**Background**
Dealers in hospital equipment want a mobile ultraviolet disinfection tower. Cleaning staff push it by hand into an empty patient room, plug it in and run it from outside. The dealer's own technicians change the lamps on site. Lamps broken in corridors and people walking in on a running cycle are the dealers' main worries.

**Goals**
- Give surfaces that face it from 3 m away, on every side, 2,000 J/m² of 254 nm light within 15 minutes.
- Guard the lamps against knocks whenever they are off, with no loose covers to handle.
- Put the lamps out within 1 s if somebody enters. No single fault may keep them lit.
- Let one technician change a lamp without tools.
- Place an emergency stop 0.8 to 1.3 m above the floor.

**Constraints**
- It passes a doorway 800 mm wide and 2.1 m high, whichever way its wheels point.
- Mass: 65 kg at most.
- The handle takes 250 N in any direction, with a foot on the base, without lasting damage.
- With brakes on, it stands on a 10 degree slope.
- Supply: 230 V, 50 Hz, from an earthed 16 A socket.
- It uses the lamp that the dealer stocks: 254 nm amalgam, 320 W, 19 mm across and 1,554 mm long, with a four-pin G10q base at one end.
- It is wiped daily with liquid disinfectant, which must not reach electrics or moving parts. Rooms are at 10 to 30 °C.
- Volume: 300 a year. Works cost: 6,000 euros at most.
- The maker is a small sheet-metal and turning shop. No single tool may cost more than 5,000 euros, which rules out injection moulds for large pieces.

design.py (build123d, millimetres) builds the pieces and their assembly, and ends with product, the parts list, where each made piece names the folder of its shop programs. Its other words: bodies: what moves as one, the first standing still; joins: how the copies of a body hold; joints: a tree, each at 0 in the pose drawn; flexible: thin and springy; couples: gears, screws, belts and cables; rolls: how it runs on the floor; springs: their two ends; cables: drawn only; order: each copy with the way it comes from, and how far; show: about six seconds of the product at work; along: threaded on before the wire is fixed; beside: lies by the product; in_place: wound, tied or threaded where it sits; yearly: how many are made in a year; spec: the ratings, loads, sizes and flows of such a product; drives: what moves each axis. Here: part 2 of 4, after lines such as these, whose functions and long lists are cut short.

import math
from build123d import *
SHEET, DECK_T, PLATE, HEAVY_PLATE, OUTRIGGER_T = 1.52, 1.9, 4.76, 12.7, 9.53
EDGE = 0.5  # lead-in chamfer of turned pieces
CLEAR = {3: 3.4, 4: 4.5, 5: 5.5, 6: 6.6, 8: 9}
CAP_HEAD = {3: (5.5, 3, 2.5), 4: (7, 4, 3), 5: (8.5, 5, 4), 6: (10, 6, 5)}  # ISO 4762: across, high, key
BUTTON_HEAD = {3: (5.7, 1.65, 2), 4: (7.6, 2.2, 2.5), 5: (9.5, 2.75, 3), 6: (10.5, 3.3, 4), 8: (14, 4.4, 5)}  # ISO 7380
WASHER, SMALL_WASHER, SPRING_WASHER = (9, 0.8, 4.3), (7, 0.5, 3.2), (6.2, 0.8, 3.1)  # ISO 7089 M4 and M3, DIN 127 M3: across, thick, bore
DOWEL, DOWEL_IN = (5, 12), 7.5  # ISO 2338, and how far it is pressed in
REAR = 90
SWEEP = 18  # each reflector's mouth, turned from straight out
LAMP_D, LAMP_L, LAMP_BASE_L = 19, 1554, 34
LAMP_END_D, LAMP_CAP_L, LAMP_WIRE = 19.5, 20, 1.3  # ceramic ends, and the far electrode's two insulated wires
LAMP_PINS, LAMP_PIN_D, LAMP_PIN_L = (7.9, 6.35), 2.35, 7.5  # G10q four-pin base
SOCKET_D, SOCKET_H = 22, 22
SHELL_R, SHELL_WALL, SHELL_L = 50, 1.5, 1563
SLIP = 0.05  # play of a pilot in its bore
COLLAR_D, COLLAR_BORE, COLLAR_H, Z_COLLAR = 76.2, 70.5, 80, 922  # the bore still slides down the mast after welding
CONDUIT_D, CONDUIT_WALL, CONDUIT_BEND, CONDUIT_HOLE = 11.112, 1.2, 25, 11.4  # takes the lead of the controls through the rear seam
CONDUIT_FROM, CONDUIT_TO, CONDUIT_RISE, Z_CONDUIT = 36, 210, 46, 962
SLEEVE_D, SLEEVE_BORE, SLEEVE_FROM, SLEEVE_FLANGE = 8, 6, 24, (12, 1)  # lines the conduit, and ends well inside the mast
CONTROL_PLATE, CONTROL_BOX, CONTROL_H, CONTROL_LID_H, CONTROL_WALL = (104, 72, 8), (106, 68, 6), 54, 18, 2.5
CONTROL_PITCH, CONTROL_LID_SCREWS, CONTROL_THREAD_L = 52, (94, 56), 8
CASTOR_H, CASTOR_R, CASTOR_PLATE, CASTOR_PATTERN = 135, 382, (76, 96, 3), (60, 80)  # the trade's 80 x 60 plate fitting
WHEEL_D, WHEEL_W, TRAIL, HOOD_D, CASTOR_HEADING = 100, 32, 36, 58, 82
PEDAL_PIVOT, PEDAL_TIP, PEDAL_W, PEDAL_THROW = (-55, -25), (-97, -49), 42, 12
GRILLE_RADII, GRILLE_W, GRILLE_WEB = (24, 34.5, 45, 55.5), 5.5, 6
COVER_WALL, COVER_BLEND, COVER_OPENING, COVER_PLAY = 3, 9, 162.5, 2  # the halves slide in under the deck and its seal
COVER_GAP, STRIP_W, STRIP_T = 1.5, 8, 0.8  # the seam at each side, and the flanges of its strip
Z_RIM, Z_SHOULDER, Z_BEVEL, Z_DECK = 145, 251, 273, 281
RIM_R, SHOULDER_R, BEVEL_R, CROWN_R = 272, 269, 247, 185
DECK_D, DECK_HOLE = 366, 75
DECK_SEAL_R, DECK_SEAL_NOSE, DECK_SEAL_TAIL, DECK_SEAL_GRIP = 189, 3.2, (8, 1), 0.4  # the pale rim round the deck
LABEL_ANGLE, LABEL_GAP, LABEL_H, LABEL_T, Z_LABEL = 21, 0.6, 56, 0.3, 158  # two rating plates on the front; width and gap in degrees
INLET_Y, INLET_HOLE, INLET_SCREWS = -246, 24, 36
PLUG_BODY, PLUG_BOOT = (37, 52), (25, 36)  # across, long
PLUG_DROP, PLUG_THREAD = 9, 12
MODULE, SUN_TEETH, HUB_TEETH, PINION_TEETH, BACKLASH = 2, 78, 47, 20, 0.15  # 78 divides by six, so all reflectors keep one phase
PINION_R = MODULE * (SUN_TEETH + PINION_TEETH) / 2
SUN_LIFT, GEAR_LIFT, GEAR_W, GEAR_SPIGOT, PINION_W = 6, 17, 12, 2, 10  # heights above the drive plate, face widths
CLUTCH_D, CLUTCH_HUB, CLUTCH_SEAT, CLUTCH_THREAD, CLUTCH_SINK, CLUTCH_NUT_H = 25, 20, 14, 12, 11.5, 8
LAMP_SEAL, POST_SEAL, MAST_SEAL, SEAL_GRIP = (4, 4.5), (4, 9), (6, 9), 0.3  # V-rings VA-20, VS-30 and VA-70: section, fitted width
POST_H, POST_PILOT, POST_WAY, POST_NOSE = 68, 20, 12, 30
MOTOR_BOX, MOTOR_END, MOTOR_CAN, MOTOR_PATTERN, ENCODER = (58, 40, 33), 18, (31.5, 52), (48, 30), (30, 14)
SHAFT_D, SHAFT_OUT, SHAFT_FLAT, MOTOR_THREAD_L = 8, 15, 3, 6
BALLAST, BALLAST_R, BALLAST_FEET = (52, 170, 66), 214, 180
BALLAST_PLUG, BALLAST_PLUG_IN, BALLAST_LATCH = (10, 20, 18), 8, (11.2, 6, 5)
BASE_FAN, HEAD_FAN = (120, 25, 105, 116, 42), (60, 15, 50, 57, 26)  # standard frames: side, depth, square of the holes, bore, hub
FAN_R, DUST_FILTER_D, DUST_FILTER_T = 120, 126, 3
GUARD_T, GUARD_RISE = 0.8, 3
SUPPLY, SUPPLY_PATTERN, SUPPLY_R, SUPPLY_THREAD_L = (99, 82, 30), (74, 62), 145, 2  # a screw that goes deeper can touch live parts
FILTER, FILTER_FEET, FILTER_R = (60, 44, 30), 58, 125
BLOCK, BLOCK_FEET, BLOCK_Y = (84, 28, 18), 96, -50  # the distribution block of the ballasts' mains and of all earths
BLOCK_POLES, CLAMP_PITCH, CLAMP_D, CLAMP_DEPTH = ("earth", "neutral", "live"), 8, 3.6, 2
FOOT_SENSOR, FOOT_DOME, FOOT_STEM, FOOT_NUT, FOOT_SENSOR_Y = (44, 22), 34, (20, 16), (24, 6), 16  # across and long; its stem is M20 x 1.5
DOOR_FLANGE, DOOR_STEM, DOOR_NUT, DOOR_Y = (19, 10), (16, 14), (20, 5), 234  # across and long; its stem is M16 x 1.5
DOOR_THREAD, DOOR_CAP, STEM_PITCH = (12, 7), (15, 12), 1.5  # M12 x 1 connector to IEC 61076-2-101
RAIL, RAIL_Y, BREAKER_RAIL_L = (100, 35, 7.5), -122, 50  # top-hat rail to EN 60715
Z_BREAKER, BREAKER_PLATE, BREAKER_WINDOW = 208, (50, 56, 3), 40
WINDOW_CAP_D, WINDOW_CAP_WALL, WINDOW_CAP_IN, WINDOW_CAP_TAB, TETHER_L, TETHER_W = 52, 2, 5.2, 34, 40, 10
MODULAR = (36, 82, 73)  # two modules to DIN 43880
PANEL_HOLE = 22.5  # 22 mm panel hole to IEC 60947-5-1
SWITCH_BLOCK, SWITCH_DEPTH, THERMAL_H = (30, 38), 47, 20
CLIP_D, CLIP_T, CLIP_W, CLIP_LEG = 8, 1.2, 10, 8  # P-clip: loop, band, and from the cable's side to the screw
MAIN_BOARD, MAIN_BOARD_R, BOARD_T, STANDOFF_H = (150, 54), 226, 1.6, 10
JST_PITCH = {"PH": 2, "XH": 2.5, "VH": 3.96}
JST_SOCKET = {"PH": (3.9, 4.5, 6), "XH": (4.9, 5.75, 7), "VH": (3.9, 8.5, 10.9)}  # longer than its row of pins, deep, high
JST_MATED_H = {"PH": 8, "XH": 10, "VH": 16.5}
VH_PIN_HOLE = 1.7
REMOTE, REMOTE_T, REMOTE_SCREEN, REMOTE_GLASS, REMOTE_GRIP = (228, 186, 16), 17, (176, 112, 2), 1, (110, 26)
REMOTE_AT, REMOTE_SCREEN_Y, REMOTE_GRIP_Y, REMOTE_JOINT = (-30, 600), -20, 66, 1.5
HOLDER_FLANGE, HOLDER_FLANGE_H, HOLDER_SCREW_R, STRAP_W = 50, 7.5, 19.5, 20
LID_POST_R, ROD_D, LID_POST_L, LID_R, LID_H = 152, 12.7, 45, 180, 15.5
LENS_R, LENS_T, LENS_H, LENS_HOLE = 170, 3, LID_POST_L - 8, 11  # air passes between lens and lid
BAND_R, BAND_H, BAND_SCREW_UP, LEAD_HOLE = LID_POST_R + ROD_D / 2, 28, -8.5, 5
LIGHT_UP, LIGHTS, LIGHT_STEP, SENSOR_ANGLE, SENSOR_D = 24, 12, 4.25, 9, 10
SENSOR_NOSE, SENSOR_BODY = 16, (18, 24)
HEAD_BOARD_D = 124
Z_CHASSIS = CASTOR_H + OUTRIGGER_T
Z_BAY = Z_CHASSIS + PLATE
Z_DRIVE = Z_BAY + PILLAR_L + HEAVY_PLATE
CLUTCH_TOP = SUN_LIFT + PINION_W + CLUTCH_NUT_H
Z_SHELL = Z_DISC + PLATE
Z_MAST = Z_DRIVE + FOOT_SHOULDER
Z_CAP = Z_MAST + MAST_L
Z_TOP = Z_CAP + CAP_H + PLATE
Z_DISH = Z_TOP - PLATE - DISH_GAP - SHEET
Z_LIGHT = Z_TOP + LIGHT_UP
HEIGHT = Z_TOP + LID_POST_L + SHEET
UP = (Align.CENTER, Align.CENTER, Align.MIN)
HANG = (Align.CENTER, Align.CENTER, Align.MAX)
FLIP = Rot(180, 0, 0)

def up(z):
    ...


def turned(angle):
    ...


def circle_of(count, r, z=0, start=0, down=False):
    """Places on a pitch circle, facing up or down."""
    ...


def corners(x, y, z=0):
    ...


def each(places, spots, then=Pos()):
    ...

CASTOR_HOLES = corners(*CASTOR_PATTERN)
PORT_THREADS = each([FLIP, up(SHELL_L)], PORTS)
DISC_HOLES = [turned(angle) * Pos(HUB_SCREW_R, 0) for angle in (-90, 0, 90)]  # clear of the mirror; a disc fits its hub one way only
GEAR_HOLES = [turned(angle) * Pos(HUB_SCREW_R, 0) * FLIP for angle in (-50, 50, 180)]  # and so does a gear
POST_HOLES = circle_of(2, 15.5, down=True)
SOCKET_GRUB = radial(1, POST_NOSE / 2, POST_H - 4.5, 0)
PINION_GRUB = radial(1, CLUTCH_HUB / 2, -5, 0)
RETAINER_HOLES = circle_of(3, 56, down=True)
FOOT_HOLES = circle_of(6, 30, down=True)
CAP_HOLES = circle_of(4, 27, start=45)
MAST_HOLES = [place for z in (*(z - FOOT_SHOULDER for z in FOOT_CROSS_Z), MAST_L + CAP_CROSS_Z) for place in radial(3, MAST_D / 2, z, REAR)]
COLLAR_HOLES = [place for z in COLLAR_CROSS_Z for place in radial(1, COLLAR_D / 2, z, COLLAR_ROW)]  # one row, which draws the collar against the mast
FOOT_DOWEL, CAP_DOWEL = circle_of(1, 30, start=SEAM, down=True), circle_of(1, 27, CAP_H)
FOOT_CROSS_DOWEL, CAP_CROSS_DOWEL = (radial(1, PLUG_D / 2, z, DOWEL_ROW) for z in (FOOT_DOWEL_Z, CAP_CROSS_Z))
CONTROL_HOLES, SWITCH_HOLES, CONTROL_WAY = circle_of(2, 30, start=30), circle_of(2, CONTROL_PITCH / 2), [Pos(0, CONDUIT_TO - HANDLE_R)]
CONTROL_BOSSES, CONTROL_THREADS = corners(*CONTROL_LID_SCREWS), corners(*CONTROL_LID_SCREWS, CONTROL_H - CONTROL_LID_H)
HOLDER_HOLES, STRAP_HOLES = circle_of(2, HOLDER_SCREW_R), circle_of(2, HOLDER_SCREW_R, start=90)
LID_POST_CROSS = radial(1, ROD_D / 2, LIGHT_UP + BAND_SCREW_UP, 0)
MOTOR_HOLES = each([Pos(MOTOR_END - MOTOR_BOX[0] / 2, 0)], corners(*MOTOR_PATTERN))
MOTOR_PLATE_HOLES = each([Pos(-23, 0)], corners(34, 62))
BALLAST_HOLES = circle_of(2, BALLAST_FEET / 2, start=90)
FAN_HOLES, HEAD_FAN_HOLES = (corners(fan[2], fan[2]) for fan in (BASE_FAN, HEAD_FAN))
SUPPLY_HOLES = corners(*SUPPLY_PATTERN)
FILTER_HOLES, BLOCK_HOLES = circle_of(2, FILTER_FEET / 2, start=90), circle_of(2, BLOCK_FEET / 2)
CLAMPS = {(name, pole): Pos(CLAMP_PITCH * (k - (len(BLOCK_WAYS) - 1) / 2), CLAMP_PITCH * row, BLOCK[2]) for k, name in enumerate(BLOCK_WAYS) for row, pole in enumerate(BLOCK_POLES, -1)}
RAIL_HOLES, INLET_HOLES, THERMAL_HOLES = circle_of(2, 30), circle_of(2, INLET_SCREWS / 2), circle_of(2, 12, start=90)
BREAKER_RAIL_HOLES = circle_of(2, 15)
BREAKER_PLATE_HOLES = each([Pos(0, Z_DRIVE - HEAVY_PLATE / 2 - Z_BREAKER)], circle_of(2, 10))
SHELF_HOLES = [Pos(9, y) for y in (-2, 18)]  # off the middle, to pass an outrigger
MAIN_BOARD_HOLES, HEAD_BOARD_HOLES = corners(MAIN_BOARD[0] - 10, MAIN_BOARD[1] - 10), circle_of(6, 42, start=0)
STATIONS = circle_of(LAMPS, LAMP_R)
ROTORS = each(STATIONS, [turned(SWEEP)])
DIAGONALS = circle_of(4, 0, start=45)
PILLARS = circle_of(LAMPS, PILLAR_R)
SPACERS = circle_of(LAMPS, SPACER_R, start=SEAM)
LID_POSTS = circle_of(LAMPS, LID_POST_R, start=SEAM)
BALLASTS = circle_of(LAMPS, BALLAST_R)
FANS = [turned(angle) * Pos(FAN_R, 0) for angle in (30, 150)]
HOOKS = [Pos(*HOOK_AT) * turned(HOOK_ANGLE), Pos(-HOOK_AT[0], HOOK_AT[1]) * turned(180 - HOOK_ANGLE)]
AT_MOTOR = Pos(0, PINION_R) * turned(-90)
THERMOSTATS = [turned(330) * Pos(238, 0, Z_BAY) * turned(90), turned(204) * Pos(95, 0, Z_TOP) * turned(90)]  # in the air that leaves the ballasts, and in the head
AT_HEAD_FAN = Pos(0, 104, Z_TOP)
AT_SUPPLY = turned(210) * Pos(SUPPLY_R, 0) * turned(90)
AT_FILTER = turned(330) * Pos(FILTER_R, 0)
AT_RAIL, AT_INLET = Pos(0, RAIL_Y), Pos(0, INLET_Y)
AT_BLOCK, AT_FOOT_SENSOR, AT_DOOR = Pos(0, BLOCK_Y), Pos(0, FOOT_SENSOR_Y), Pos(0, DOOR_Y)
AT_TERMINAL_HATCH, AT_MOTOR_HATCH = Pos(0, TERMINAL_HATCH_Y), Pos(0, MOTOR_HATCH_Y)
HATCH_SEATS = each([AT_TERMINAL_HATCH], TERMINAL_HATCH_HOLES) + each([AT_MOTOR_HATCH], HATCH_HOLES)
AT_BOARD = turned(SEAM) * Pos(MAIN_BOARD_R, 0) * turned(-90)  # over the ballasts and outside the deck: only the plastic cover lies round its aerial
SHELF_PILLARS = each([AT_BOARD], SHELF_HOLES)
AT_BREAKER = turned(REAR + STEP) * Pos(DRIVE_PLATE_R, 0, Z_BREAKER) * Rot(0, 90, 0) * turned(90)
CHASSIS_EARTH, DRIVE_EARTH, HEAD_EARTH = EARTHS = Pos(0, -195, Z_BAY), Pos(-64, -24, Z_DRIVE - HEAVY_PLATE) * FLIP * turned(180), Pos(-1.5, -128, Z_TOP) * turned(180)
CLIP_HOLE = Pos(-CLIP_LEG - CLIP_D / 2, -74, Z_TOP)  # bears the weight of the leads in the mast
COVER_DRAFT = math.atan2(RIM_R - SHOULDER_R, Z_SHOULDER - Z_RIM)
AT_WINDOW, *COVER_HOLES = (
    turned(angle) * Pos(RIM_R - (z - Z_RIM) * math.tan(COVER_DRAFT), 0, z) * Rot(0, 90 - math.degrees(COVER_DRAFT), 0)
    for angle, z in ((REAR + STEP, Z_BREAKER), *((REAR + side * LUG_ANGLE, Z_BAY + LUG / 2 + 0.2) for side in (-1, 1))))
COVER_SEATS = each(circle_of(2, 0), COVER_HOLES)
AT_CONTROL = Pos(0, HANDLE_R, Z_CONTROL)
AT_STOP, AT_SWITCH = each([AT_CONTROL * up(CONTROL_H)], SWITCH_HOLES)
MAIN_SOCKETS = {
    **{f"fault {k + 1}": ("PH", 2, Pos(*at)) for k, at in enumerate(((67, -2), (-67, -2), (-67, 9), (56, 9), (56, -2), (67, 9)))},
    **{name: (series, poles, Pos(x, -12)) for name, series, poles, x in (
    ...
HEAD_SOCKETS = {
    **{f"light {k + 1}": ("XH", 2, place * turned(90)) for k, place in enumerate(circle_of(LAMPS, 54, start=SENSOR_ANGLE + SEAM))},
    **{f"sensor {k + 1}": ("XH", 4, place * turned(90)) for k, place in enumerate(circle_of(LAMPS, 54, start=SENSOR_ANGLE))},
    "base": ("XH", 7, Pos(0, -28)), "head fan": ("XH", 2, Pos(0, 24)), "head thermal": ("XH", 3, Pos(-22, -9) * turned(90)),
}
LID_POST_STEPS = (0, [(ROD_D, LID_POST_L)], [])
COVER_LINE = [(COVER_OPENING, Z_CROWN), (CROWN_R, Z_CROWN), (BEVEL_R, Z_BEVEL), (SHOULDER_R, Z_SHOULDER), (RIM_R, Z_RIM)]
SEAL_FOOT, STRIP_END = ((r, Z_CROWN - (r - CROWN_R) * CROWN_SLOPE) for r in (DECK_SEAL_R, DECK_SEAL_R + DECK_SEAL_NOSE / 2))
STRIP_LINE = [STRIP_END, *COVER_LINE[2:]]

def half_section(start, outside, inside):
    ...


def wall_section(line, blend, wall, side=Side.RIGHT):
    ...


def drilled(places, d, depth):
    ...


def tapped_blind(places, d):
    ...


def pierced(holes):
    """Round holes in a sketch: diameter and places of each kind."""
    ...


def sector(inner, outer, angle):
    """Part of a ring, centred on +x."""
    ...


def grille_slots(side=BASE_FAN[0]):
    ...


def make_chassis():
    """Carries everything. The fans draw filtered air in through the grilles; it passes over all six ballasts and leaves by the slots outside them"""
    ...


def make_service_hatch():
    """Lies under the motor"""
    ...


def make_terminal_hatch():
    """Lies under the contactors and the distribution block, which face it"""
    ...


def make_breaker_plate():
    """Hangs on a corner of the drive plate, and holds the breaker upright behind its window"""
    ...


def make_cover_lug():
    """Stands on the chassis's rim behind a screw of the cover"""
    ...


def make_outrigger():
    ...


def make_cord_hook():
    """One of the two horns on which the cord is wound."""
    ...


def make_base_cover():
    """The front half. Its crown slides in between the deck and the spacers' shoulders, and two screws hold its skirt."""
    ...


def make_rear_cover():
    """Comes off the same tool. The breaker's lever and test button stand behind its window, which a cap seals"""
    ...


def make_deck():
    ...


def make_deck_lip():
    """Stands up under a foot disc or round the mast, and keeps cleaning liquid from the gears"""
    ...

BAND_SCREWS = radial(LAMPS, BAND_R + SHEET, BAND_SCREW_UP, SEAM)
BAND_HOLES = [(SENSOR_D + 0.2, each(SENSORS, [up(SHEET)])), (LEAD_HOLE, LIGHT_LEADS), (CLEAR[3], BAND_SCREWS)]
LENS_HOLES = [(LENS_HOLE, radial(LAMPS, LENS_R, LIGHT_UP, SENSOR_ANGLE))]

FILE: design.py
def make_lid_post():
    with BuildPart() as post:
        revolve(half_section(*LID_POST_STEPS), Axis.Z)
        tapped_blind([FLIP, up(LID_POST_L)], 4)
        drilled(LID_POST_CROSS, 3, ROD_D)
    return post.part


def make_light_band():
    """The hoop that carries the red light strips and the motion sensors"""
    with BuildPart() as band:
        Cylinder(BAND_R + SHEET, BAND_H)
        Hole(BAND_R)
        for d, places in BAND_HOLES:
            drilled(places, d, 2 * SHEET)
    return band.part


def make_warning_lens():
    with BuildPart() as lens:
        Cylinder(LENS_R, LENS_H, align=UP)
        Hole(LENS_R - LENS_T)
        for d, places in LENS_HOLES:
            drilled(places, d, 2 * LENS_T)
    return lens.part


def make_main_board():
    with BuildPart() as board:
        with BuildSketch():
            Rectangle(*MAIN_BOARD)
            pierced([(3.2, MAIN_BOARD_HOLES), (VH_PIN_HOLE, each([MAIN_SOCKETS["supply"][2]], circle_of(2, JST_PITCH["VH"] / 2)))])
        extrude(amount=BOARD_T)
    return board.part


def make_head_board():
    with BuildPart() as board:
        with BuildSketch():
            Circle(HEAD_BOARD_D / 2)
            pierced([(3.2, HEAD_BOARD_HOLES)])
        extrude(amount=BOARD_T)
    return board.part


# ---- Bought: castor. The plate's top is z = 0 and the wheel trails at -x
AXLE = Pos(-TRAIL, 0, WHEEL_D / 2 - CASTOR_H) * Rot(90, 0, 0)
PEDAL_PIN = Pos(PEDAL_PIVOT[0], 0, PEDAL_PIVOT[1]) * Rot(90, 0, 0)


def make_castor_plate():
    with BuildPart() as plate:
        with BuildSketch():
            RectangleRounded(*CASTOR_PLATE[:2], 8)
            pierced([(CLEAR[8], CASTOR_HOLES)])
        extrude(amount=-CASTOR_PLATE[2])
        Cylinder(HOOD_D / 2 - 2, 9, align=HANG)  # ball race
        Cylinder(6, 24, align=HANG)  # king pin
        with Locations(up(-24)):
            Cylinder(9, 3, align=HANG)
    return plate.part


def make_castor_fork():
    with BuildPart() as fork:
        for z, front, back, width in ((-9.1, 29, -29.5, HOOD_D), (-15, 29, -44, HOOD_D), (-24, 28, -63, HOOD_D), (-40, 23, -67, 57), (-65, 4, -61, 55), (-87, -16, -55, 52), (-99, -28, -44, 48)):
            with BuildSketch(Plane.XY.offset(z)):
                with Locations(((front + back) / 2, 0)):
                    RectangleRounded(front - back, width, min(width, front - back) * (0.49 if z > -20 else 0.3))
        loft()
        with Locations(AXLE):
            Cylinder(WHEEL_D / 2 + 3, WHEEL_W + 4, mode=Mode.SUBTRACT)
            Cylinder(4, HOOD_D - 4)
        with Locations(AXLE * up(25), AXLE * up(-25)):
            Cylinder(9, 5)  # axle caps
        with Locations((PEDAL_PIVOT[0] - 12, 0, PEDAL_PIVOT[1] - 5)):
            Box(38, 26.6, 40, mode=Mode.SUBTRACT)
        with Locations(PEDAL_PIN):
            Cylinder(2.5, 30)
        drilled([Pos()], 12.2, 24)
        drilled([up(-23.9)], 20, 40)
    return fork.part


def make_castor_wheel():
    with BuildPart() as wheel:
        Cylinder(WHEEL_D / 2, WHEEL_W)
        fillet(wheel.edges().filter_by(GeomType.CIRCLE), 9)
        drilled([up(WHEEL_W / 2), FLIP * up(WHEEL_W / 2)], 0.72 * WHEEL_D, 3)
        Cylinder(12, WHEEL_W + 3.6)
        Hole(4.1)
    return wheel.part


def make_castor_pedal():
    x, z = PEDAL_TIP
    with BuildPart() as pedal:
        with BuildSketch(Plane.XZ):
            SlotCenterPoint(((PEDAL_PIVOT[0] + x + 15) / 2, (PEDAL_PIVOT[1] + z + 8) / 2), PEDAL_PIVOT, 10)
        extrude(amount=13, both=True)
        with BuildSketch(Plane.XZ):  # ribbed tread
            SlotCenterPoint((x + 9, z + 3), PEDAL_TIP, 6)
            with Locations(*[(x + 4.5 * k, z + 3 + 1.5 * k) for k in range(3)]):
                Circle(1.2)
        extrude(amount=PEDAL_W / 2, both=True)
        with Locations(PEDAL_PIN):
            Hole(2.6)
    return pedal.part


# ---- Bought: lamp, bearings and motor
MOTOR_SOCKET = Pos(MOTOR_END - MOTOR_BOX[0] - MOTOR_CAN[1] - 2, 19, -MOTOR_BOX[2] / 2)


def make_lamp_tube():
    with BuildPart() as tube:
        with Locations(up(LAMP_BASE_L)):
            Cylinder(LAMP_D / 2, LAMP_L - LAMP_BASE_L - LAMP_CAP_L, align=UP)
    return tube.part


def make_lamp_cap():
    """The lamp's blind ceramic end, with the two wires that run down the quartz to the base."""
    with BuildPart() as cap:
        with Locations(up(LAMP_L)):
            Cylinder(LAMP_END_D / 2, LAMP_CAP_L, align=HANG)
        chamfer(cap.edges().group_by(Axis.Z)[-1], 1.5)
        with Locations(*circle_of(2, (LAMP_D + LAMP_WIRE) / 2, LAMP_BASE_L, 90)):
            Cylinder(LAMP_WIRE / 2, LAMP_L - LAMP_BASE_L - LAMP_CAP_L + 5, align=UP)
    return cap.part


def make_lamp_base():
    with BuildPart() as base:
        Cylinder(LAMP_END_D / 2, LAMP_BASE_L, align=UP)
        chamfer(base.edges().group_by(Axis.Z)[0], 1)
        with GridLocations(*LAMP_PINS, 2, 2):
            Cylinder(LAMP_PIN_D / 2, LAMP_PIN_L, align=HANG)
    return base.part


def make_lamp_socket():
    with BuildPart() as socket:
        Cylinder(SOCKET_D / 2, SOCKET_H, align=HANG)
        chamfer(socket.edges().filter_by(GeomType.CIRCLE), 0.8)
        drilled(corners(*LAMP_PINS), LAMP_PIN_D, LAMP_PIN_L + 1)
    return socket.part


def make_bearing_ring(size, outer):
    bore, across, width = size
    pitch, ball = (bore + across) / 4, (across - bore) / 8
    inside, outside = (pitch + 0.6 * ball, across / 2) if outer else (bore / 2, pitch - 0.6 * ball)
    with BuildPart() as ring:
        with BuildSketch(Plane.XZ) as section:
            with Locations((inside, 0)):
                Rectangle(outside - inside, width, align=(Align.MIN, Align.MIN))
            chamfer(section.vertices(), 0.3)
            with Locations((pitch, width / 2)):
                Circle(ball + 0.03 * outer, mode=Mode.SUBTRACT if outer else Mode.ADD)
        revolve(axis=Axis.Z)
    return ring.part


def make_circlip(clip):
    """Has no lugs, and so lies on the bearing's inner ring alone."""
    groove, _, thickness, breadth = clip
    with BuildPart() as ring:
        with BuildSketch():
            Circle(groove / 2 + breadth)
            Circle(groove / 2, mode=Mode.SUBTRACT)
            Rectangle(2 * breadth, groove, align=(Align.CENTER, Align.MAX), mode=Mode.SUBTRACT)
        extrude(amount=thickness)
    return ring.part


def make_v_ring(shaft, section, width):
    """Stretched onto a shaft. Its lip presses on the face at z = 0 and sheds liquid outward."""
    bore, rim = shaft / 2 - SEAL_GRIP, shaft / 2 - SEAL_GRIP + section
    with BuildPart() as ring:
        with BuildSketch(Plane.XZ):
            Polygon((bore, width), (bore, 0.3 * section), (rim - 0.3 * section, -SEAL_GRIP), (rim - 0.1 * section, -SEAL_GRIP), (rim - 0.1 * section, 0.1 * section),
                    (bore + 0.35 * section, 0.45 * section), (rim, 0.45 * section), (rim, section), (rim - 0.3 * section, width), align=None)
        revolve(axis=Axis.Z)
    return ring.part


def make_slip_hub():
    with BuildPart() as hub:
        revolve(half_section(-CLUTCH_SINK, [(CLUTCH_HUB, SUN_LIFT - 4), (CLUTCH_D, SUN_LIFT, 0.2), (CLUTCH_SEAT - SLIP, SUN_LIFT + PINION_W - 0.5), (CLUTCH_THREAD, CLUTCH_TOP)], [(SHAFT_D, CLUTCH_TOP)]), Axis.Z)
        drilled(PINION_GRUB, 4, CLUTCH_HUB / 2)
    return hub.part


def make_slip_hub_nut():
    with BuildPart() as nut:
        with BuildSketch():
            RegularPolygon(9.5, 6, major_radius=False)
        extrude(amount=CLUTCH_NUT_H)
        Cylinder(CLUTCH_D / 2, CLUTCH_NUT_H / 2, align=UP)
        Hole(CLUTCH_THREAD / 2)
    return nut.part


def make_gear_motor():
    length, _, height = MOTOR_BOX
    with BuildPart() as motor:
        with Locations((MOTOR_END - length / 2, 0, 0)):
            Box(*MOTOR_BOX, align=HANG)
        fillet(motor.edges().filter_by(Axis.Z), 3)
        with Locations(Pos(MOTOR_END - length, 0, -height / 2) * Rot(0, -90, 0)):
            Cylinder(MOTOR_CAN[0] / 2, MOTOR_CAN[1], align=UP)
            Cylinder(ENCODER[0] / 2, MOTOR_CAN[1] + ENCODER[1], align=UP)
        with Locations(MOTOR_SOCKET * Pos(0, 3)):
            Box(9, 12, 16, align=(Align.MAX, Align.MAX, Align.CENTER))
        Cylinder(6.5, 1, align=UP)
        drilled([up(1)], SHAFT_D + 0.1, height - 2)
        drilled(MOTOR_HOLES, 4, MOTOR_THREAD_L)
    return motor.part


def make_motor_shaft():
    with BuildPart() as shaft:
        with Locations(up(SHAFT_OUT)):
            Cylinder(SHAFT_D / 2 - 0.01, SHAFT_OUT + MOTOR_BOX[2] - 3, align=HANG)
        chamfer(shaft.edges().filter_by(GeomType.CIRCLE), 0.4)
        with Locations((SHAFT_FLAT + SHAFT_D / 2, 0, SHAFT_OUT)):
            Box(SHAFT_D, SHAFT_D, 12, align=HANG, mode=Mode.SUBTRACT)
    return shaft.part


def make_round(d, length, bore=0):
    """Magnet, washer, sleeve or the threaded barrel of the home sensor."""
    with BuildPart() as piece:
        Cylinder(d / 2, length, align=UP)
        chamfer(piece.edges().filter_by(GeomType.CIRCLE), min(0.3, length / 8))
        if bore:
            Hole(bore / 2)
    return piece.part


# ---- Bought: electrics
BALLAST_TERMINALS = {  # the floor of each socket on a ballast's top
    "mains": Pos(6, 20, BALLAST[2] + 7) * Rot(0, -90, 0), "lamp": Pos(6, -20, BALLAST[2] + 7) * Rot(0, -90, 0), "fault": Pos(16, 0, BALLAST[2] + 4),
}
EAR_T = 1.5


def make_ballast():
    with BuildPart() as ballast:
        Box(*BALLAST, align=UP)
        chamfer(ballast.edges().filter_by(Axis.Y).group_by(Axis.Z)[-1], 3)
        with Locations(*[(BALLAST[0] / 2, 0, z) for z in range(12, 60, 8)]):
            Box(8, BALLAST[1], 4, mode=Mode.SUBTRACT)  # cooling ribs
        with BuildSketch():
            RectangleRounded(30, BALLAST_FEET + 10, 3)
            pierced([(CLEAR[4], BALLAST_HOLES)])
        extrude(amount=EAR_T)
        with Locations(*BALLAST_TERMINALS.values()):
            with Locations(up(BALLAST_PLUG_IN)):
                Box(BALLAST_PLUG[0] + 4, BALLAST_PLUG[1] + 4, BALLAST_PLUG_IN + 4, align=HANG)
            Box(*BALLAST_PLUG, align=UP, mode=Mode.SUBTRACT)
            Box(*BALLAST_LATCH, align=UP, mode=Mode.SUBTRACT)
    return ballast.part


def make_ballast_plug():
    across, width, top = BALLAST_LATCH
    with BuildPart() as plug:
        Box(*BALLAST_PLUG, align=UP)
        chamfer(plug.edges().group_by(Axis.Z)[0], 0.8)
        with BuildSketch(Plane.XZ):  # latching barbs
            Polygon((-BALLAST_PLUG[0] / 2, 1), (BALLAST_PLUG[0] / 2, 1), (across / 2, top), (-across / 2, top), align=None)
        extrude(amount=width / 2, both=True)
    return plug.part

def make_fan_frame(side, depth, pattern, bore, hub):
    """The air leaves past the struts, toward -z."""
    with BuildPart() as frame:
        with BuildSketch():
            RectangleRounded(side, side, side / 20)
            pierced([(bore, [Pos()]), (CLEAR[4], corners(pattern, pattern))])
        extrude(amount=depth)
        Cylinder(hub / 2, 3.4, align=UP)
        Box(side, 4.4, 3.4, align=UP)
        Box(4.4, side, 3.4, align=UP)
        Cylinder(4, depth - 4, align=UP)
    return frame.part


def make_fan_rotor(side, depth, pattern, bore, hub):
    root, tip = hub / 2 - 4, bore / 2 - 3
    with BuildPart() as rotor:
        with Locations(up(3.6)):
            Cylinder(hub / 2, depth - 4.2, align=UP)
        with Locations(*each(circle_of(7, (root + tip) / 2, depth / 2 + 1.5), [Rot(35, 0, 0)])):
            Box(tip - root, 0.21 * side, 1.4)
        drilled([up(depth - 4)], 8.1, depth)
    return rotor.part


def make_fan_guard(side, depth, pattern, bore, hub):
    """Keeps the leads that pass over a fan out of its blades."""
    foot, flat = (side / BASE_FAN[0] * (GRILLE_RADII[-1] + way * (GRILLE_W / 2 - 1)) for way in (1, -1))
    with BuildPart() as guard:
        with BuildSketch():
            RectangleRounded(side, side, side / 20)
            pierced([(CLEAR[4], corners(pattern, pattern))])
        extrude(amount=GUARD_T)
        with Locations(up(GUARD_T)):
            Cone(foot, flat, GUARD_RISE, align=UP)
        Cone(foot - 0.3, flat - 0.3, GUARD_RISE, align=UP, mode=Mode.SUBTRACT)
        extrude(grille_slots(side), amount=2 * GUARD_RISE, mode=Mode.SUBTRACT)
    return guard.part


def make_dust_filter():
    """Clings under the chassis and peels off for washing."""
    bore = BASE_FAN[3]
    with BuildPart() as frame:
        with BuildSketch():
            Circle(DUST_FILTER_D / 2)
            Circle(bore / 2, mode=Mode.SUBTRACT)
            for angle in (0, 90):
                Rectangle(bore, GRILLE_WEB, rotation=angle)
        extrude(amount=-DUST_FILTER_T)
    return frame.part


def make_power_supply():
    length, width, height = SUPPLY
    with BuildPart() as supply:
        Box(*SUPPLY, align=UP)
        with Locations((length / 2 - 8.5, 0, 6)):
            Box(17, width, height, align=UP, mode=Mode.SUBTRACT)
            Box(13, 49, 12, align=UP)  # terminal strip
        with Locations((-8.5, 0, height)):
            with GridLocations(9, 0, 8, 1):
                Box(4, width - 16, 2, mode=Mode.SUBTRACT)  # vents
        drilled(each(SUPPLY_HOLES, [FLIP]), 3, SUPPLY_THREAD_L + 1)
    return supply.part


def make_mains_filter():
    with BuildPart() as unit:
        Box(FILTER[0] - 10, *FILTER[1:], align=UP)
        fillet(unit.edges().filter_by(Axis.Z), 4)
        with Locations(up(18)):
            Box(FILTER[0], 28, 12)  # terminals
        with BuildSketch():
            SlotOverall(FILTER_FEET + 14, 16, rotation=90)
            pierced([(CLEAR[4], FILTER_HOLES)])
        extrude(amount=EAR_T)
    return unit.part


def make_distribution_block():
    """Three bridged rows, earth, neutral and live. Each cable has a way of its own, and each core a push-in clamp with its release button."""
    with BuildPart() as block:
        Box(*BLOCK, align=UP)
        chamfer(block.edges().group_by(Axis.Z)[-1], EDGE)
        with BuildSketch():
            SlotOverall(BLOCK_FEET + 12, 14)
            pierced([(CLEAR[4], BLOCK_HOLES)])
        extrude(amount=EAR_T)
        drilled(CLAMPS.values(), CLAMP_D, CLAMP_DEPTH)
        with Locations(*each(CLAMPS.values(), [Pos(0, CLAMP_D)])):
            Box(CLAMP_D, 1.6, 1, mode=Mode.SUBTRACT)
    return block.part


def make_rail(length, holes):
    _, width, height = RAIL
    with BuildPart() as rail:
        Box(length, 27, height, align=UP)
        with Locations(up(height)):
            Box(length, width, 1, align=HANG)
            Box(length, 25, height - 1, align=HANG, mode=Mode.SUBTRACT)
        drilled(each(holes, [up(1)]), CLEAR[4], 1)
    return rail.part


def make_rail_unit(width, depth, height, lever=False):
    """Breaker, contactor or end stop, with the claws that grip the rail; z = 0 is the rail's underside."""
    with BuildPart() as unit:
        with Locations(up(4)):
            Box(width, depth, min(height, 47), align=UP)
            Box(width, 45, height - 3, align=UP)
            if lever:
                Box(width - 6, 8, height, align=UP)
        with Locations(up(RAIL[2])):
            Box(width, RAIL[1], 1, align=HANG, mode=Mode.SUBTRACT)
            Box(width, RAIL[1] - 3, RAIL[2], align=HANG, mode=Mode.SUBTRACT)
        if depth > 45:
            drilled(corners(width / 2, depth - 18, 51), 7, 6)  # terminal screws
    return unit.part


def make_inlet():
    with BuildPart() as inlet:
        with BuildSketch():
            RectangleRounded(INLET_SCREWS + 10, 30, 5)
            pierced([(CLEAR[3], INLET_HOLES)])
        extrude(amount=-3)
        Cylinder(INLET_HOLE / 2, PLUG_DROP + PLUG_THREAD, align=HANG)
        Cylinder(INLET_HOLE / 2 - 0.3, 20, align=UP)
    return inlet.part


def make_cord_plug():
    with BuildPart() as plug:
        Cylinder(PLUG_BODY[0] / 2, PLUG_BODY[1] - 16, align=HANG)
        fillet(plug.edges().filter_by(GeomType.CIRCLE), 5.5)
        with Locations(up(-PLUG_BODY[1])):
            Cylinder(PLUG_BODY[0] / 2 - 2.5, 24, align=UP)
            Cone(PLUG_BOOT[0] / 2 - 1, PLUG_BOOT[0] / 2 + 0.5, PLUG_BOOT[1], align=HANG)
        with Locations(*circle_of(12, PLUG_BODY[0] / 2 + 0.6, -18)):
            Cylinder(1.5, 20, mode=Mode.SUBTRACT)  # grip flutes of the locking ring
        drilled([Pos()], INLET_HOLE, PLUG_THREAD)
    return plug.part


def make_grommet():
    with BuildPart() as grommet:
        Cylinder(POST_WAY / 2, 8, align=UP)
        with Locations(up(2), up(5)):
            Cone(POST_WAY / 2 + 0.5, POST_WAY / 2 - 0.2, 2.5, align=UP)  # barbs
        Cylinder(POST_WAY / 2 + 3.5, 5, align=HANG)
        Hole(3)
    return grommet.part


def make_cable_clip(d):
    """A closed P-clip; its screw is on the z axis and its cable runs along y."""
    with BuildPart() as clip:
        with BuildSketch(Plane.XZ):
            with Locations((CLIP_LEG + d / 2, 0)):
                Rectangle(CLIP_LEG + (d + CLIP_W) / 2, 2 * CLIP_T, align=(Align.MAX, Align.MIN))
                with Locations((0, CLIP_T + d / 2)):
                    Circle(CLIP_T + d / 2)
                    Circle(d / 2, mode=Mode.SUBTRACT)
        extrude(amount=CLIP_W / 2, both=True)
        Hole(2.2)
    return clip.part


def make_earth_tag():
    with BuildPart() as tag:
        Cylinder(4.5, 1, align=UP)
        with Locations((0, -8, 0)):
            Box(5, 16, 1, align=UP)
        with Locations((0, -12, 0)):
            Box(5, 8, 5, align=UP)
        Hole(CLEAR[4] / 2)
    return tag.part


def make_thermal_switch():
    with BuildPart() as switch:
        with BuildSketch():
            SlotOverall(32, 10, rotation=90)
            pierced([(CLEAR[3], THERMAL_HOLES)])
        extrude(amount=EAR_T)
        Cylinder(8, 11, align=UP)
        Box(13, 7, THERMAL_H, align=UP)  # its two tabs, in their plug
    return switch.part


def make_control_box(lid):
    """Base or lid of the box of the controls, open side up, with the bosses of the lid's screws."""
    length, width, corner = CONTROL_BOX
    height = CONTROL_LID_H if lid else CONTROL_H - CONTROL_LID_H
    with BuildPart() as box:
        with BuildSketch():
            RectangleRounded(*CONTROL_BOX)
            pierced([(PANEL_HOLE, SWITCH_HOLES), (CLEAR[3], CONTROL_BOSSES)] if lid else [(CLEAR[4], CONTROL_HOLES), (CONDUIT_HOLE, CONTROL_WAY)])
        extrude(amount=height)
        fillet(box.faces().sort_by(Axis.Z)[0].outer_wire().edges(), 1.5)
        with BuildSketch(Plane.XY.offset(CONTROL_WALL)):
            RectangleRounded(length - 2 * CONTROL_WALL, width - 2 * CONTROL_WALL, corner - CONTROL_WALL)
            pierced([(9, CONTROL_BOSSES)])
        extrude(amount=height, mode=Mode.SUBTRACT)
        if lid:
            drilled(each(CONTROL_BOSSES, [FLIP]), 6, CAP_HEAD[3][1])
        else:
            drilled(CONTROL_THREADS, 3, CONTROL_THREAD_L)
    return box.part


def make_seam_strip():
    """An H section whose web is squeezed between the halves of the cover along their whole seam. Its outer flange is trimmed off where the deck's seal lies on it."""
    with BuildPart() as strip:
        extrude(wall_section(COVER_LINE, COVER_BLEND, COVER_WALL + STRIP_T), amount=STRIP_W / 2, both=True)
        extrude(wall_section(COVER_LINE, COVER_BLEND, COVER_WALL), amount=STRIP_W / 2, both=True, mode=Mode.SUBTRACT)
        extrude(wall_section(COVER_LINE, COVER_BLEND, COVER_WALL), amount=(COVER_GAP + SEAL_GRIP) / 2, both=True)
        extrude(wall_section(STRIP_LINE, COVER_BLEND, STRIP_T, Side.LEFT), amount=STRIP_W / 2, both=True)
    return strip.part


def make_deck_seal():
    """Stuck under and round the deck's edge, flush with its face, it sheds liquid onto the cover's slope. Its round nose rides up as the cover slides in, and presses on it."""
    edge, top, (tail, thick), nose = DECK_D / 2, Z_DECK + DECK_T, DECK_SEAL_TAIL, DECK_SEAL_NOSE / 2
    middle = SEAL_FOOT[1] - DECK_SEAL_GRIP + nose
    with BuildPart() as seal:
        with BuildSketch(Plane.XZ):
            with BuildLine():
                Polyline((DECK_SEAL_R - nose, middle), (edge, Z_DECK - thick), (edge - tail, Z_DECK - thick), (edge - tail, Z_DECK), (edge, Z_DECK), (edge, top), (DECK_SEAL_R + nose - top + middle, top))
                RadiusArc((DECK_SEAL_R + nose - top + middle, top), (DECK_SEAL_R + nose, middle), top - middle)
                CenterArc((DECK_SEAL_R, middle), nose, 180, 180)
            make_face()
        revolve(axis=Axis.Z)
    return seal.part


def make_window_cap():
    """Its groove grips the cover's wall all round the breaker's window. It is peeled out by its tab, and then hangs on its tether; z = 0 is the cover's face."""
    wall, neck, stud = WINDOW_CAP_WALL, (BREAKER_WINDOW + SEAL_GRIP) / 2, (CLEAR[5] + SEAL_GRIP) / 2
    drum = math.hypot(AT_WINDOW.position.X, AT_WINDOW.position.Y)
    with BuildPart() as cap:
        with Locations(up(wall)):
            Cylinder(WINDOW_CAP_D / 2, 2 * wall, align=HANG)
            Cylinder(neck + wall, wall + WINDOW_CAP_IN, align=HANG)
        chamfer(cap.edges().group_by(Axis.Z)[-1] + cap.edges().group_by(Axis.Z)[0], 0.8)
        with BuildSketch(Plane.XY.offset(wall / 2)):
            with Locations(((TETHER_L - WINDOW_CAP_TAB) / 2, 0)):
                SlotCenterToCenter(TETHER_L + WINDOW_CAP_TAB, TETHER_W)
        extrude(amount=wall / 2)
        with Locations((TETHER_L, 0, wall)):
            Cylinder(stud + 1, wall + WINDOW_CAP_IN, align=HANG)
        with BuildSketch(Plane.YZ):  # the groove
            with Locations((0, -drum)):
                Circle(drum - SEAL_GRIP)
                Circle(drum - COVER_WALL, mode=Mode.SUBTRACT)
        extrude(amount=2 * TETHER_L, both=True, mode=Mode.SUBTRACT)
        Cylinder(neck, WINDOW_CAP_IN, align=HANG)
        with Locations((TETHER_L, 0)):
            Cylinder(stud, WINDOW_CAP_IN, align=HANG)
        drilled([Pos()], 2 * (neck - wall), WINDOW_CAP_IN)
    return cap.part


def make_rating_plate():
    r, lean = RIM_R - (Z_LABEL - Z_RIM) * math.tan(COVER_DRAFT), LABEL_H * math.tan(COVER_DRAFT)
    with BuildPart() as plate:
        with BuildSketch(Plane.XZ):
            Polygon((r, Z_LABEL), (r + LABEL_T, Z_LABEL), (r + LABEL_T - lean, Z_LABEL + LABEL_H), (r - lean, Z_LABEL + LABEL_H), align=None)
        revolve(axis=Axis.Z, revolution_arc=LABEL_ANGLE)
    return plate.part


def make_conduit_sleeve():
    """One smooth way from the control box into the mast, over every cut edge. The lead goes in at the flange, and so pushes it onto its seat."""
    with BuildPart() as sleeve:
        with BuildLine(Plane.XZ):
            FilletPolyline((SLEEVE_FROM, 0), (CONDUIT_TO, 0), (CONDUIT_TO, CONDUIT_RISE), radius=CONDUIT_BEND)
        with BuildSketch(Plane.YZ.offset(SLEEVE_FROM)):
            Circle(SLEEVE_D / 2)
            Circle(SLEEVE_BORE / 2, mode=Mode.SUBTRACT)
        sweep()
        with Locations((CONDUIT_TO, 0, CONDUIT_RISE)):
            Cylinder(SLEEVE_FLANGE[0] / 2, SLEEVE_FLANGE[1], align=UP)
            Cone(SLEEVE_BORE / 2, SLEEVE_D / 2, SLEEVE_FLANGE[1], align=UP, mode=Mode.SUBTRACT)
    return sleeve.part


def make_switch_bezel():
    """The 22 mm operator of the stop button and of the main switch; z = 0 is the panel's face."""
    with BuildPart() as bezel:
        Cylinder(14.75, 11, align=UP)
        chamfer(bezel.edges().group_by(Axis.Z)[-1], 1.5)
        Cylinder(11, 22, align=HANG)
        drilled([up(11)], 14.2, 15)
    return bezel.part


def make_switch_contacts():
    """Unclips from its operator with its wires on."""
    with BuildPart() as block:
        with Locations(up(-14)):
            Box(*SWITCH_BLOCK, SWITCH_DEPTH - 14, align=HANG)
        fillet(block.edges().filter_by(Axis.Z), 3)
        drilled([up(-14)], 22, 8)
    return block.part


def make_stop_head():
    with BuildPart() as head:
        with Locations(up(20)):
            Cylinder(20, 19, align=UP)
        fillet(head.edges().group_by(Axis.Z)[-1], 8)
        with Locations(up(1)):
            Cylinder(7, 19, align=UP)
    return head.part


def make_switch_knob():
    with BuildPart() as knob:
        with Locations(up(11.2)):
            Box(30, 8, 16, align=UP)
            fillet(knob.edges().filter_by(Axis.Z), 3)
            Cylinder(13, 4, align=UP)
            Cylinder(7, 15.2, align=HANG)
    return knob.part


def make_light_strip():
    with BuildPart() as strip:
        extrude(sector(BAND_R + SHEET, BAND_R + SHEET + 0.5, LIGHTS * LIGHT_STEP), amount=5, both=True)
        with PolarLocations(BAND_R + SHEET + 1.2, LIGHTS, -(LIGHTS - 1) * LIGHT_STEP / 2, LIGHTS * LIGHT_STEP):
            Box(1.8, 5, 5)
    return strip.part


def make_motion_sensor():
    """Snaps into the band from behind, and looks out through a hole in the lens."""
    with BuildPart() as sensor:
        with Locations(up(-0.26)):
            Cylinder(SENSOR_D / 2, SENSOR_NOSE, align=UP)
            fillet(sensor.edges().group_by(Axis.Z)[-1], 4)
            Cylinder(SENSOR_BODY[0] / 2, SENSOR_BODY[1], align=HANG)
        with Locations(up(SHEET)):
            Cone(SENSOR_D / 2 + 0.45, SENSOR_D / 2 - 0.1, 3, align=UP)
    return sensor.part


def make_foot_sensor():
    """Hangs under the middle of the chassis and looks out all round between the castors, over the 1.3 m of floor that the head's sensors miss."""
    with BuildPart() as sensor:
        Cylinder(FOOT_SENSOR[0] / 2, FOOT_SENSOR[1], align=HANG)
        fillet(sensor.edges().group_by(Axis.Z)[0], 3)
        with Locations(up(-FOOT_SENSOR[1])):
            Sphere(FOOT_DOME / 2)
        Cylinder(FOOT_STEM[0] / 2, FOOT_STEM[1], align=UP)
        chamfer(sensor.edges().group_by(Axis.Z)[-1], EDGE)
    return sensor.part


def make_door_socket():
    """Takes the lead of the room's door switches, under the rear edge of the base."""
    with BuildPart() as socket:
        with BuildSketch():
            RegularPolygon(DOOR_FLANGE[0] / 2, 6, major_radius=False)
        extrude(amount=-DOOR_FLANGE[1])
        Cylinder(DOOR_STEM[0] / 2, DOOR_STEM[1], align=UP)
        chamfer(socket.edges().group_by(Axis.Z)[-1], EDGE)
        drilled([up(-DOOR_FLANGE[1]) * FLIP], *DOOR_THREAD)
    return socket.part


def make_door_cap():
    """Keeps liquid out of the socket while that lead is off. It bridges nothing, so both guard loops are then open and the lamps can't start."""
    with BuildPart() as cap:
        Cylinder(DOOR_CAP[0] / 2, DOOR_CAP[1], align=HANG)
        fillet(cap.edges().group_by(Axis.Z)[0], 3)
        Cylinder(DOOR_THREAD[0] / 2, DOOR_THREAD[1] - 1, align=UP)
        chamfer(cap.edges().group_by(Axis.Z)[-1], EDGE)
    return cap.part


def make_remote_control():
    """Sets the time, starts and stops the cycle, and shows faults and lamp hours. It hangs by its grip on the door's outer lever, and stops the lamps if the door moves."""
    with BuildPart() as remote:
        with BuildSketch():
            RectangleRounded(*REMOTE)
            with Locations((0, REMOTE_GRIP_Y)):
                SlotOverall(*REMOTE_GRIP, mode=Mode.SUBTRACT)
        extrude(amount=REMOTE_T)
        fillet(remote.edges().filter_by(Plane.XY), 4)
        with BuildSketch(Plane.XY.offset(REMOTE_T)):
            with Locations((0, REMOTE_SCREEN_Y)):
                RectangleRounded(*REMOTE_SCREEN)
            offset(amount=REMOTE_JOINT)
        extrude(amount=-REMOTE_GLASS, mode=Mode.SUBTRACT)
    return remote.part


def make_remote_screen():
    """The tablet's cover glass, on its foam tape."""
    with BuildPart() as screen:
        with BuildSketch():
            RectangleRounded(*REMOTE_SCREEN)
        extrude(amount=-REMOTE_GLASS)
    return screen.part


def make_board_plug(series, poles):
    """JST PH, XH or VH socket with its keyed plug."""
    ends, depth, height = JST_SOCKET[series]
    width, walls = JST_PITCH[series] * (poles - 1) + ends, 1.7
    with BuildPart() as plug:
        Box(width, depth, height, align=UP)
        Box(width - walls, depth - walls, JST_MATED_H[series], align=UP)
        with Locations((0, -depth / 2, height)):
            Box(1.5, 1.6, 4, align=HANG, mode=Mode.SUBTRACT)
    return plug.part


# ---- Bought: fasteners
def make_screw(d, length, heads=None):
    """Cap screw, button screw or, without a table of heads, set screw."""
    across, high, key = heads[d] if heads else (d, 0, d / 2)
    with BuildPart() as screw:
        with BuildSketch(Plane.XZ):
            with BuildLine():
                Polyline((0, high), (0, -length), (0.38 * d, -length), (d / 2, 0.12 * d - length), (d / 2, 0))
                if heads is BUTTON_HEAD:
                    Polyline((d / 2, 0), (across / 2, 0), (across / 2, 0.15 * high))
                    RadiusArc((across / 2, 0.15 * high), (0.62 * key, high), -0.6 * across)
                    Line((0.62 * key, high), (0, high))
                elif heads is CAP_HEAD:
                    Polyline((d / 2, 0), (across / 2, 0), (across / 2, 0.9 * high), (0.45 * across, high), (0, high))
                else:
                    Line((d / 2, 0), (0, 0))
            make_face()
        revolve(axis=Axis.Z)
        with BuildSketch(Plane.XY.offset(high)):
            RegularPolygon(key / 2, 6, major_radius=False)
        extrude(amount=-0.55 * (high or d), mode=Mode.SUBTRACT)
    return screw.part


def make_dowel():
    with BuildPart() as dowel:
        revolve(half_section(0, [DOWEL], []), Axis.Z)
    return dowel.part


def make_nut(d, flats, high):
    with BuildPart() as nut:
        with BuildSketch():
            RegularPolygon(flats / 2, 6, major_radius=False)
            Circle(d / 2, mode=Mode.SUBTRACT)
        extrude(amount=high)
    return nut.part


def make_standoff(male):
    with BuildPart() as standoff:
        with BuildSketch():
            RegularPolygon(2.75, 6, major_radius=False)
        extrude(amount=STANDOFF_H)
        if male:
            Cylinder(1.5, 5, align=HANG)
        drilled([up(STANDOFF_H)], 3, 6 if male else STANDOFF_H)
    return standoff.part


# ---- Places in the product
BAY, DRIVE, TOP = up(Z_BAY), up(Z_DRIVE), up(Z_TOP)
UNDER_CHASSIS, UNDER_DRIVE = up(Z_CHASSIS), up(Z_DRIVE - HEAVY_PLATE)
CASTOR_PLATES = each(DIAGONALS, [Pos(CASTOR_R, 0, CASTOR_H)])
FORKS = [Pos(plate.position) * turned(CASTOR_HEADING) for plate in CASTOR_PLATES]
SUN_ANGLE = (180 / SUN_TEETH - (SWEEP - 180) * HUB_TEETH / SUN_TEETH) % (360 / SUN_TEETH)
PINION_ANGLE = 72 + (270 + 180 / PINION_TEETH - (SUN_ANGLE - 90) * SUN_TEETH / PINION_TEETH) % (360 / PINION_TEETH)
AT_SUN = DRIVE * up(SUN_LIFT) * turned(SUN_ANGLE)
AT_PINION = DRIVE * Pos(0, PINION_R) * turned(PINION_ANGLE)
MOTOR_FACE = UNDER_DRIVE * AT_MOTOR * up(-DECK_T)
ON_RAIL = UNDER_DRIVE * AT_RAIL * FLIP  # the contactors hang face down over their hatch
ON_BREAKER_RAIL, ON_SHELF = AT_BREAKER * up(PLATE), UNDER_DRIVE * AT_BOARD * up(DECK_T)
DOWELS = each([DRIVE], FOOT_DOWEL + FOOT_CROSS_DOWEL, up(-DOWEL_IN)) + each([up(Z_CAP)], CAP_CROSS_DOWEL + CAP_DOWEL, up(-DOWEL_IN))
BALLAST_PLUGS = each(BALLASTS, [BAY * place for place in BALLAST_TERMINALS.values()])
ON_BLOCK = UNDER_DRIVE * AT_BLOCK * FLIP  # its clamps face the same hatch as the contactors
BASE_FANS = each(FANS, [BAY * up(BASE_FAN[1]) * FLIP])  # struts on top: they draw through the filters and blow up into the bay
BASE_STANDOFFS, HEAD_STANDOFFS = each([ON_SHELF], MAIN_BOARD_HOLES), each([TOP], HEAD_BOARD_HOLES)
SOCKETS = {name: (series, poles, board * up(STANDOFF_H + BOARD_T) * place) for board, sockets in ((ON_SHELF, MAIN_SOCKETS), (TOP, HEAD_SOCKETS)) for name, (series, poles, place) in sockets.items()}
PLUG_KINDS = {socket[:2]: [name for name in SOCKETS if SOCKETS[name][:2] == socket[:2]] for socket in SOCKETS.values()}  # series and poles: the leads that have them

SUPPLY_SEATS = each([AT_SUPPLY], SUPPLY_HOLES, UNDER_CHASSIS * FLIP)
WASHER_SEATS = {
    "Gear screw": each(each(ROTORS, [DRIVE * up(GEAR_LIFT)]), GEAR_HOLES),
    "Motor screw": each([AT_MOTOR], MOTOR_HOLES, UNDER_DRIVE),
    "Rail screw": each([ON_RAIL], RAIL_HOLES, up(1)),
    "Breaker rail screw": each([ON_BREAKER_RAIL], BREAKER_RAIL_HOLES, up(1)),
    "Control box screw": each([AT_CONTROL], CONTROL_HOLES, up(CONTROL_WALL)),
    "Cover screw": COVER_SEATS,
    "Clip screw": [CLIP_HOLE * up(2 * CLIP_T)],
    "Block screw": each([ON_BLOCK], BLOCK_HOLES, up(EAR_T)),
}
ON_WASHERS = {name: each(seats, [up(WASHER[1])]) for name, seats in WASHER_SEATS.items()}

# Screws: head, thread, length, places. Those of the castors, fans, motor, mast, handle and all that turns go in with thread-locker.
SCREWS = {
    "Castor screw": (BUTTON_HEAD, 8, 12, each(CASTOR_PLATES, CASTOR_HOLES, up(-CASTOR_PLATE[2]) * FLIP)),
    "Ballast screw": (CAP_HEAD, 4, 6, each(BALLASTS, BALLAST_HOLES, BAY * up(EAR_T))),
    "Unit screw": (CAP_HEAD, 4, 6, each([BAY * AT_FILTER], FILTER_HOLES, up(EAR_T))),
    "Block screw": (CAP_HEAD, 4, 12, ON_WASHERS["Block screw"]),
    "Fan screw": (CAP_HEAD, 4, 30, each(FANS, FAN_HOLES, BAY * up(BASE_FAN[1] + GUARD_T))),
    "Head fan screw": (CAP_HEAD, 4, 20, each([AT_HEAD_FAN], HEAD_FAN_HOLES, up(HEAD_FAN[1] + GUARD_T))),
    "Supply screw": (BUTTON_HEAD, 3, 8, each(SUPPLY_SEATS, [up(SMALL_WASHER[1] + SPRING_WASHER[1])])),
    "Rail screw": (BUTTON_HEAD, 4, 8, ON_WASHERS["Rail screw"]),
    "Breaker rail screw": (BUTTON_HEAD, 4, 6, ON_WASHERS["Breaker rail screw"]),
    "Breaker plate screw": (BUTTON_HEAD, 4, 12, each([ON_BREAKER_RAIL], BREAKER_PLATE_HOLES)),
    "Control box screw": (BUTTON_HEAD, 4, 8, ON_WASHERS["Control box screw"]),
    "Control lid screw": (CAP_HEAD, 3, 20, each([AT_CONTROL], CONTROL_BOSSES, up(CONTROL_H - CAP_HEAD[3][1]))),
    "Cover screw": (BUTTON_HEAD, 4, 8, ON_WASHERS["Cover screw"]),
    "Clip screw": (BUTTON_HEAD, 4, 8, ON_WASHERS["Clip screw"]),
    "Hatch screw": (BUTTON_HEAD, 4, 6, each(HATCH_SEATS, [UNDER_CHASSIS * up(-DECK_T) * FLIP])),
    "Earth screw": (CAP_HEAD, 4, 6, each(EARTHS, [up(2)])),
    "Inlet screw": (BUTTON_HEAD, 3, 8, each([AT_INLET], INLET_HOLES, UNDER_CHASSIS * up(-3) * FLIP)),
    "Board screw": (BUTTON_HEAD, 3, 6, each(BASE_STANDOFFS, [up(-DECK_T) * FLIP]) + each(BASE_STANDOFFS + HEAD_STANDOFFS, [up(STANDOFF_H + BOARD_T)])),
    "Pillar screw": (CAP_HEAD, 6, 16, each(PILLARS + SHELF_PILLARS, [UNDER_CHASSIS * FLIP])),
    "Drive plate screw": (CAP_HEAD, 6, 25, each(PILLARS, [DRIVE])),
    "Shelf screw": (BUTTON_HEAD, 6, 12, each([ON_SHELF], SHELF_HOLES)),
    "Spacer screw": (BUTTON_HEAD, 4, 20, each(SPACERS, [UNDER_DRIVE * FLIP])),
    "Motor screw": (BUTTON_HEAD, 4, 8, ON_WASHERS["Motor screw"]),
    "Motor plate screw": (CAP_HEAD, 4, 8, each([MOTOR_FACE], MOTOR_PLATE_HOLES, FLIP)),
    "Thermal switch screw": (BUTTON_HEAD, 3, 6, each(THERMOSTATS, THERMAL_HOLES, up(EAR_T))),
    "Pinion set screw": (None, 4, 6, each([AT_PINION], PINION_GRUB, up(SHAFT_FLAT + 6 - CLUTCH_HUB / 2))),
    "Retainer screw": (BUTTON_HEAD, 4, 10, each([AT_SUN], RETAINER_HOLES, up(DECK_T))),
    "Foot screw": (CAP_HEAD, 6, 25, each([UNDER_DRIVE], FOOT_HOLES)),
    "Post screw": (CAP_HEAD, 4, 20, each(each(STATIONS, [UNDER_DRIVE]), POST_HOLES)),
    "Socket set screw": (None, 4, 4, each(each(STATIONS, [DRIVE]), SOCKET_GRUB)),
    "Gear screw": (BUTTON_HEAD, 4, 20, ON_WASHERS["Gear screw"]),
    "Deck screw": (BUTTON_HEAD, 4, 10, each(SPACERS, [up(Z_DECK + DECK_T)])),
    "Mast screw": (BUTTON_HEAD, 6, 16, each([up(Z_MAST)], MAST_HOLES)),
    "Collar screw": (CAP_HEAD, 4, 8, each([up(Z_COLLAR)], COLLAR_HOLES)),
    "Shell screw": (BUTTON_HEAD, 4, 16, each(each(ROTORS, [up(Z_SHELL)]), PORT_THREADS, up(PLATE))),
    "Foot disc screw": (CAP_HEAD, 4, 12, each(ROTORS, DISC_HOLES, up(Z_SHELL))),
    "Top disc screw": (CAP_HEAD, 4, 12, each(ROTORS, DISC_HOLES, up(Z_SHELL + SHELL_L) * FLIP)),
    "Cap screw": (CAP_HEAD, 5, 14, each([TOP], CAP_HOLES)),

    "Dish screw": (BUTTON_HEAD, 4, 30, each(LID_POSTS, [up(Z_DISH) * FLIP])),
    "Band screw": (BUTTON_HEAD, 3, 8, each([up(Z_LIGHT)], BAND_SCREWS)),
    "Holder screw": (CAP_HEAD, 4, 12, each(STATIONS, HOLDER_HOLES, TOP * up(HOLDER_FLANGE_H))),
    "Strap screw": (CAP_HEAD, 4, 8, each(STATIONS, STRAP_HOLES, TOP * up(HOLDER_FLANGE_H + DECK_T))),
    "Lid screw": (BUTTON_HEAD, 4, 8, each(LID_POSTS, [up(HEIGHT)])),
}


def placed(piece, places, then=Pos()):
    return [place * then * piece for place in places]


def screws(name):
    heads, d, length, places = SCREWS[name]
    return placed(make_screw(d, length, heads), places)


def board_plugs(series, poles):
    return placed(make_board_plug(series, poles), [SOCKETS[name][2] for name in PLUG_KINDS[series, poles]])


if __name__ == "__main__":
    assembly = Compound(children=[
        UNDER_CHASSIS * make_chassis(),  # Chassis-1
        UNDER_CHASSIS * AT_MOTOR_HATCH * up(-DECK_T) * make_service_hatch(),  # Service hatch-1
        UNDER_CHASSIS * AT_TERMINAL_HATCH * up(-DECK_T) * make_terminal_hatch(),  # Terminal hatch-1
        *placed(make_cover_lug(), COVER_SEATS, up(-COVER_WALL - 0.1 - PLATE)),  # Cover lug
        *placed(make_outrigger(), CASTOR_PLATES),  # Outrigger
        *placed(make_cord_hook(), HOOKS, BAY),  # Cord hook
        *placed(make_castor_plate(), CASTOR_PLATES),  # Castor plate
        *placed(make_castor_fork(), FORKS),  # Castor fork
        *placed(make_castor_wheel(), FORKS, AXLE),  # Castor wheel
        *placed(make_castor_pedal(), FORKS),  # Castor pedal
        turned(180) * make_base_cover(),  # Base cover-1
        Pos() * make_rear_cover(),  # Rear cover-1
        *placed(make_seam_strip(), circle_of(2, 0)),  # Seam strip
        AT_WINDOW * make_window_cap(),  # Window cap-1
        *placed(make_rating_plate(), [turned(LABEL_GAP / 2 - REAR), turned(-LABEL_GAP / 2 - LABEL_ANGLE - REAR)]),  # Rating plate
        up(Z_DECK) * make_deck(),  # Deck-1
        Pos() * make_deck_seal(),  # Deck seal-1
        *placed(make_deck_lip(), [*STATIONS, Pos()], up(Z_DECK + DECK_T)),  # Deck lip

        *placed(make_ballast(), BALLASTS, BAY),  # Lamp ballast
        *placed(make_ballast_plug(), BALLAST_PLUGS),  # Ballast plug
        *placed(make_fan_frame(*BASE_FAN), BASE_FANS),  # Fan frame
        *placed(make_fan_rotor(*BASE_FAN), BASE_FANS),  # Fan rotor
        *placed(make_fan_guard(*BASE_FAN), FANS, BAY * up(BASE_FAN[1])),  # Fan guard
        *placed(make_dust_filter(), FANS, UNDER_CHASSIS),  # Dust filter
        AT_HEAD_FAN * make_fan_frame(*HEAD_FAN),  # Head fan frame-1
        AT_HEAD_FAN * make_fan_rotor(*HEAD_FAN),  # Head fan rotor-1
        AT_HEAD_FAN * up(HEAD_FAN[1]) * make_fan_guard(*HEAD_FAN),  # Head fan guard-1
        BAY * AT_SUPPLY * make_power_supply(),  # Power supply-1
        BAY * AT_FILTER * make_mains_filter(),  # Mains filter-1
        ON_BLOCK * make_distribution_block(),  # Distribution block-1
        UNDER_CHASSIS * AT_FOOT_SENSOR * make_foot_sensor(),  # Foot sensor-1
        BAY * AT_FOOT_SENSOR * make_nut(FOOT_STEM[0], *FOOT_NUT),  # Foot sensor nut-1
        UNDER_CHASSIS * AT_DOOR * make_door_socket(),  # Door socket-1
        BAY * AT_DOOR * make_nut(DOOR_STEM[0], *DOOR_NUT),  # Door socket nut-1
        UNDER_CHASSIS * AT_DOOR * up(-DOOR_FLANGE[1]) * make_door_cap(),  # Door cap-1
        Pos(*REMOTE_AT) * make_remote_control(),  # Remote control-1
        Pos(*REMOTE_AT) * Pos(0, REMOTE_SCREEN_Y, REMOTE_T) * make_remote_screen(),  # Remote screen-1
        ON_RAIL * make_rail(RAIL[0], RAIL_HOLES),  # Mounting rail-1
        AT_BREAKER * make_breaker_plate(),  # Breaker plate-1
        ON_BREAKER_RAIL * make_rail(BREAKER_RAIL_L, BREAKER_RAIL_HOLES),  # Breaker rail-1
        ON_BREAKER_RAIL * make_rail_unit(*MODULAR, lever=True),  # Breaker-1
        *placed(make_rail_unit(*MODULAR), [ON_RAIL * Pos(side * MODULAR[0] / 2, 0) for side in (-1, 1)]),  # Contactor
        *placed(make_rail_unit(8, 45, 30), each([ON_RAIL], circle_of(2, MODULAR[0] + 4))),  # Rail end clip
        *placed(make_earth_tag(), EARTHS),  # Earth tag
        *placed(make_round(8, 1, CLEAR[4]), EARTHS, up(1)),  # Earth lock washer
        CLIP_HOLE * make_cable_clip(CLIP_D),  # Mast lead clip-1
        UNDER_CHASSIS * AT_INLET * make_inlet(),  # Mains inlet-1
        UNDER_CHASSIS * AT_INLET * up(-PLUG_DROP) * make_cord_plug(),  # Cord plug-1
        AT_CONTROL * make_control_box(lid=False),  # Control box-1
        AT_CONTROL * up(CONTROL_H) * FLIP * make_control_box(lid=True),  # Control box lid-1
        AT_STOP * make_switch_bezel(),  # Stop button bezel-1
        AT_STOP * make_stop_head(),  # Stop button head-1
        AT_STOP * make_switch_contacts(),  # Stop button contacts-1
        AT_SWITCH * make_switch_bezel(),  # Main switch bezel-1
        AT_SWITCH * make_switch_knob(),  # Main switch knob-1
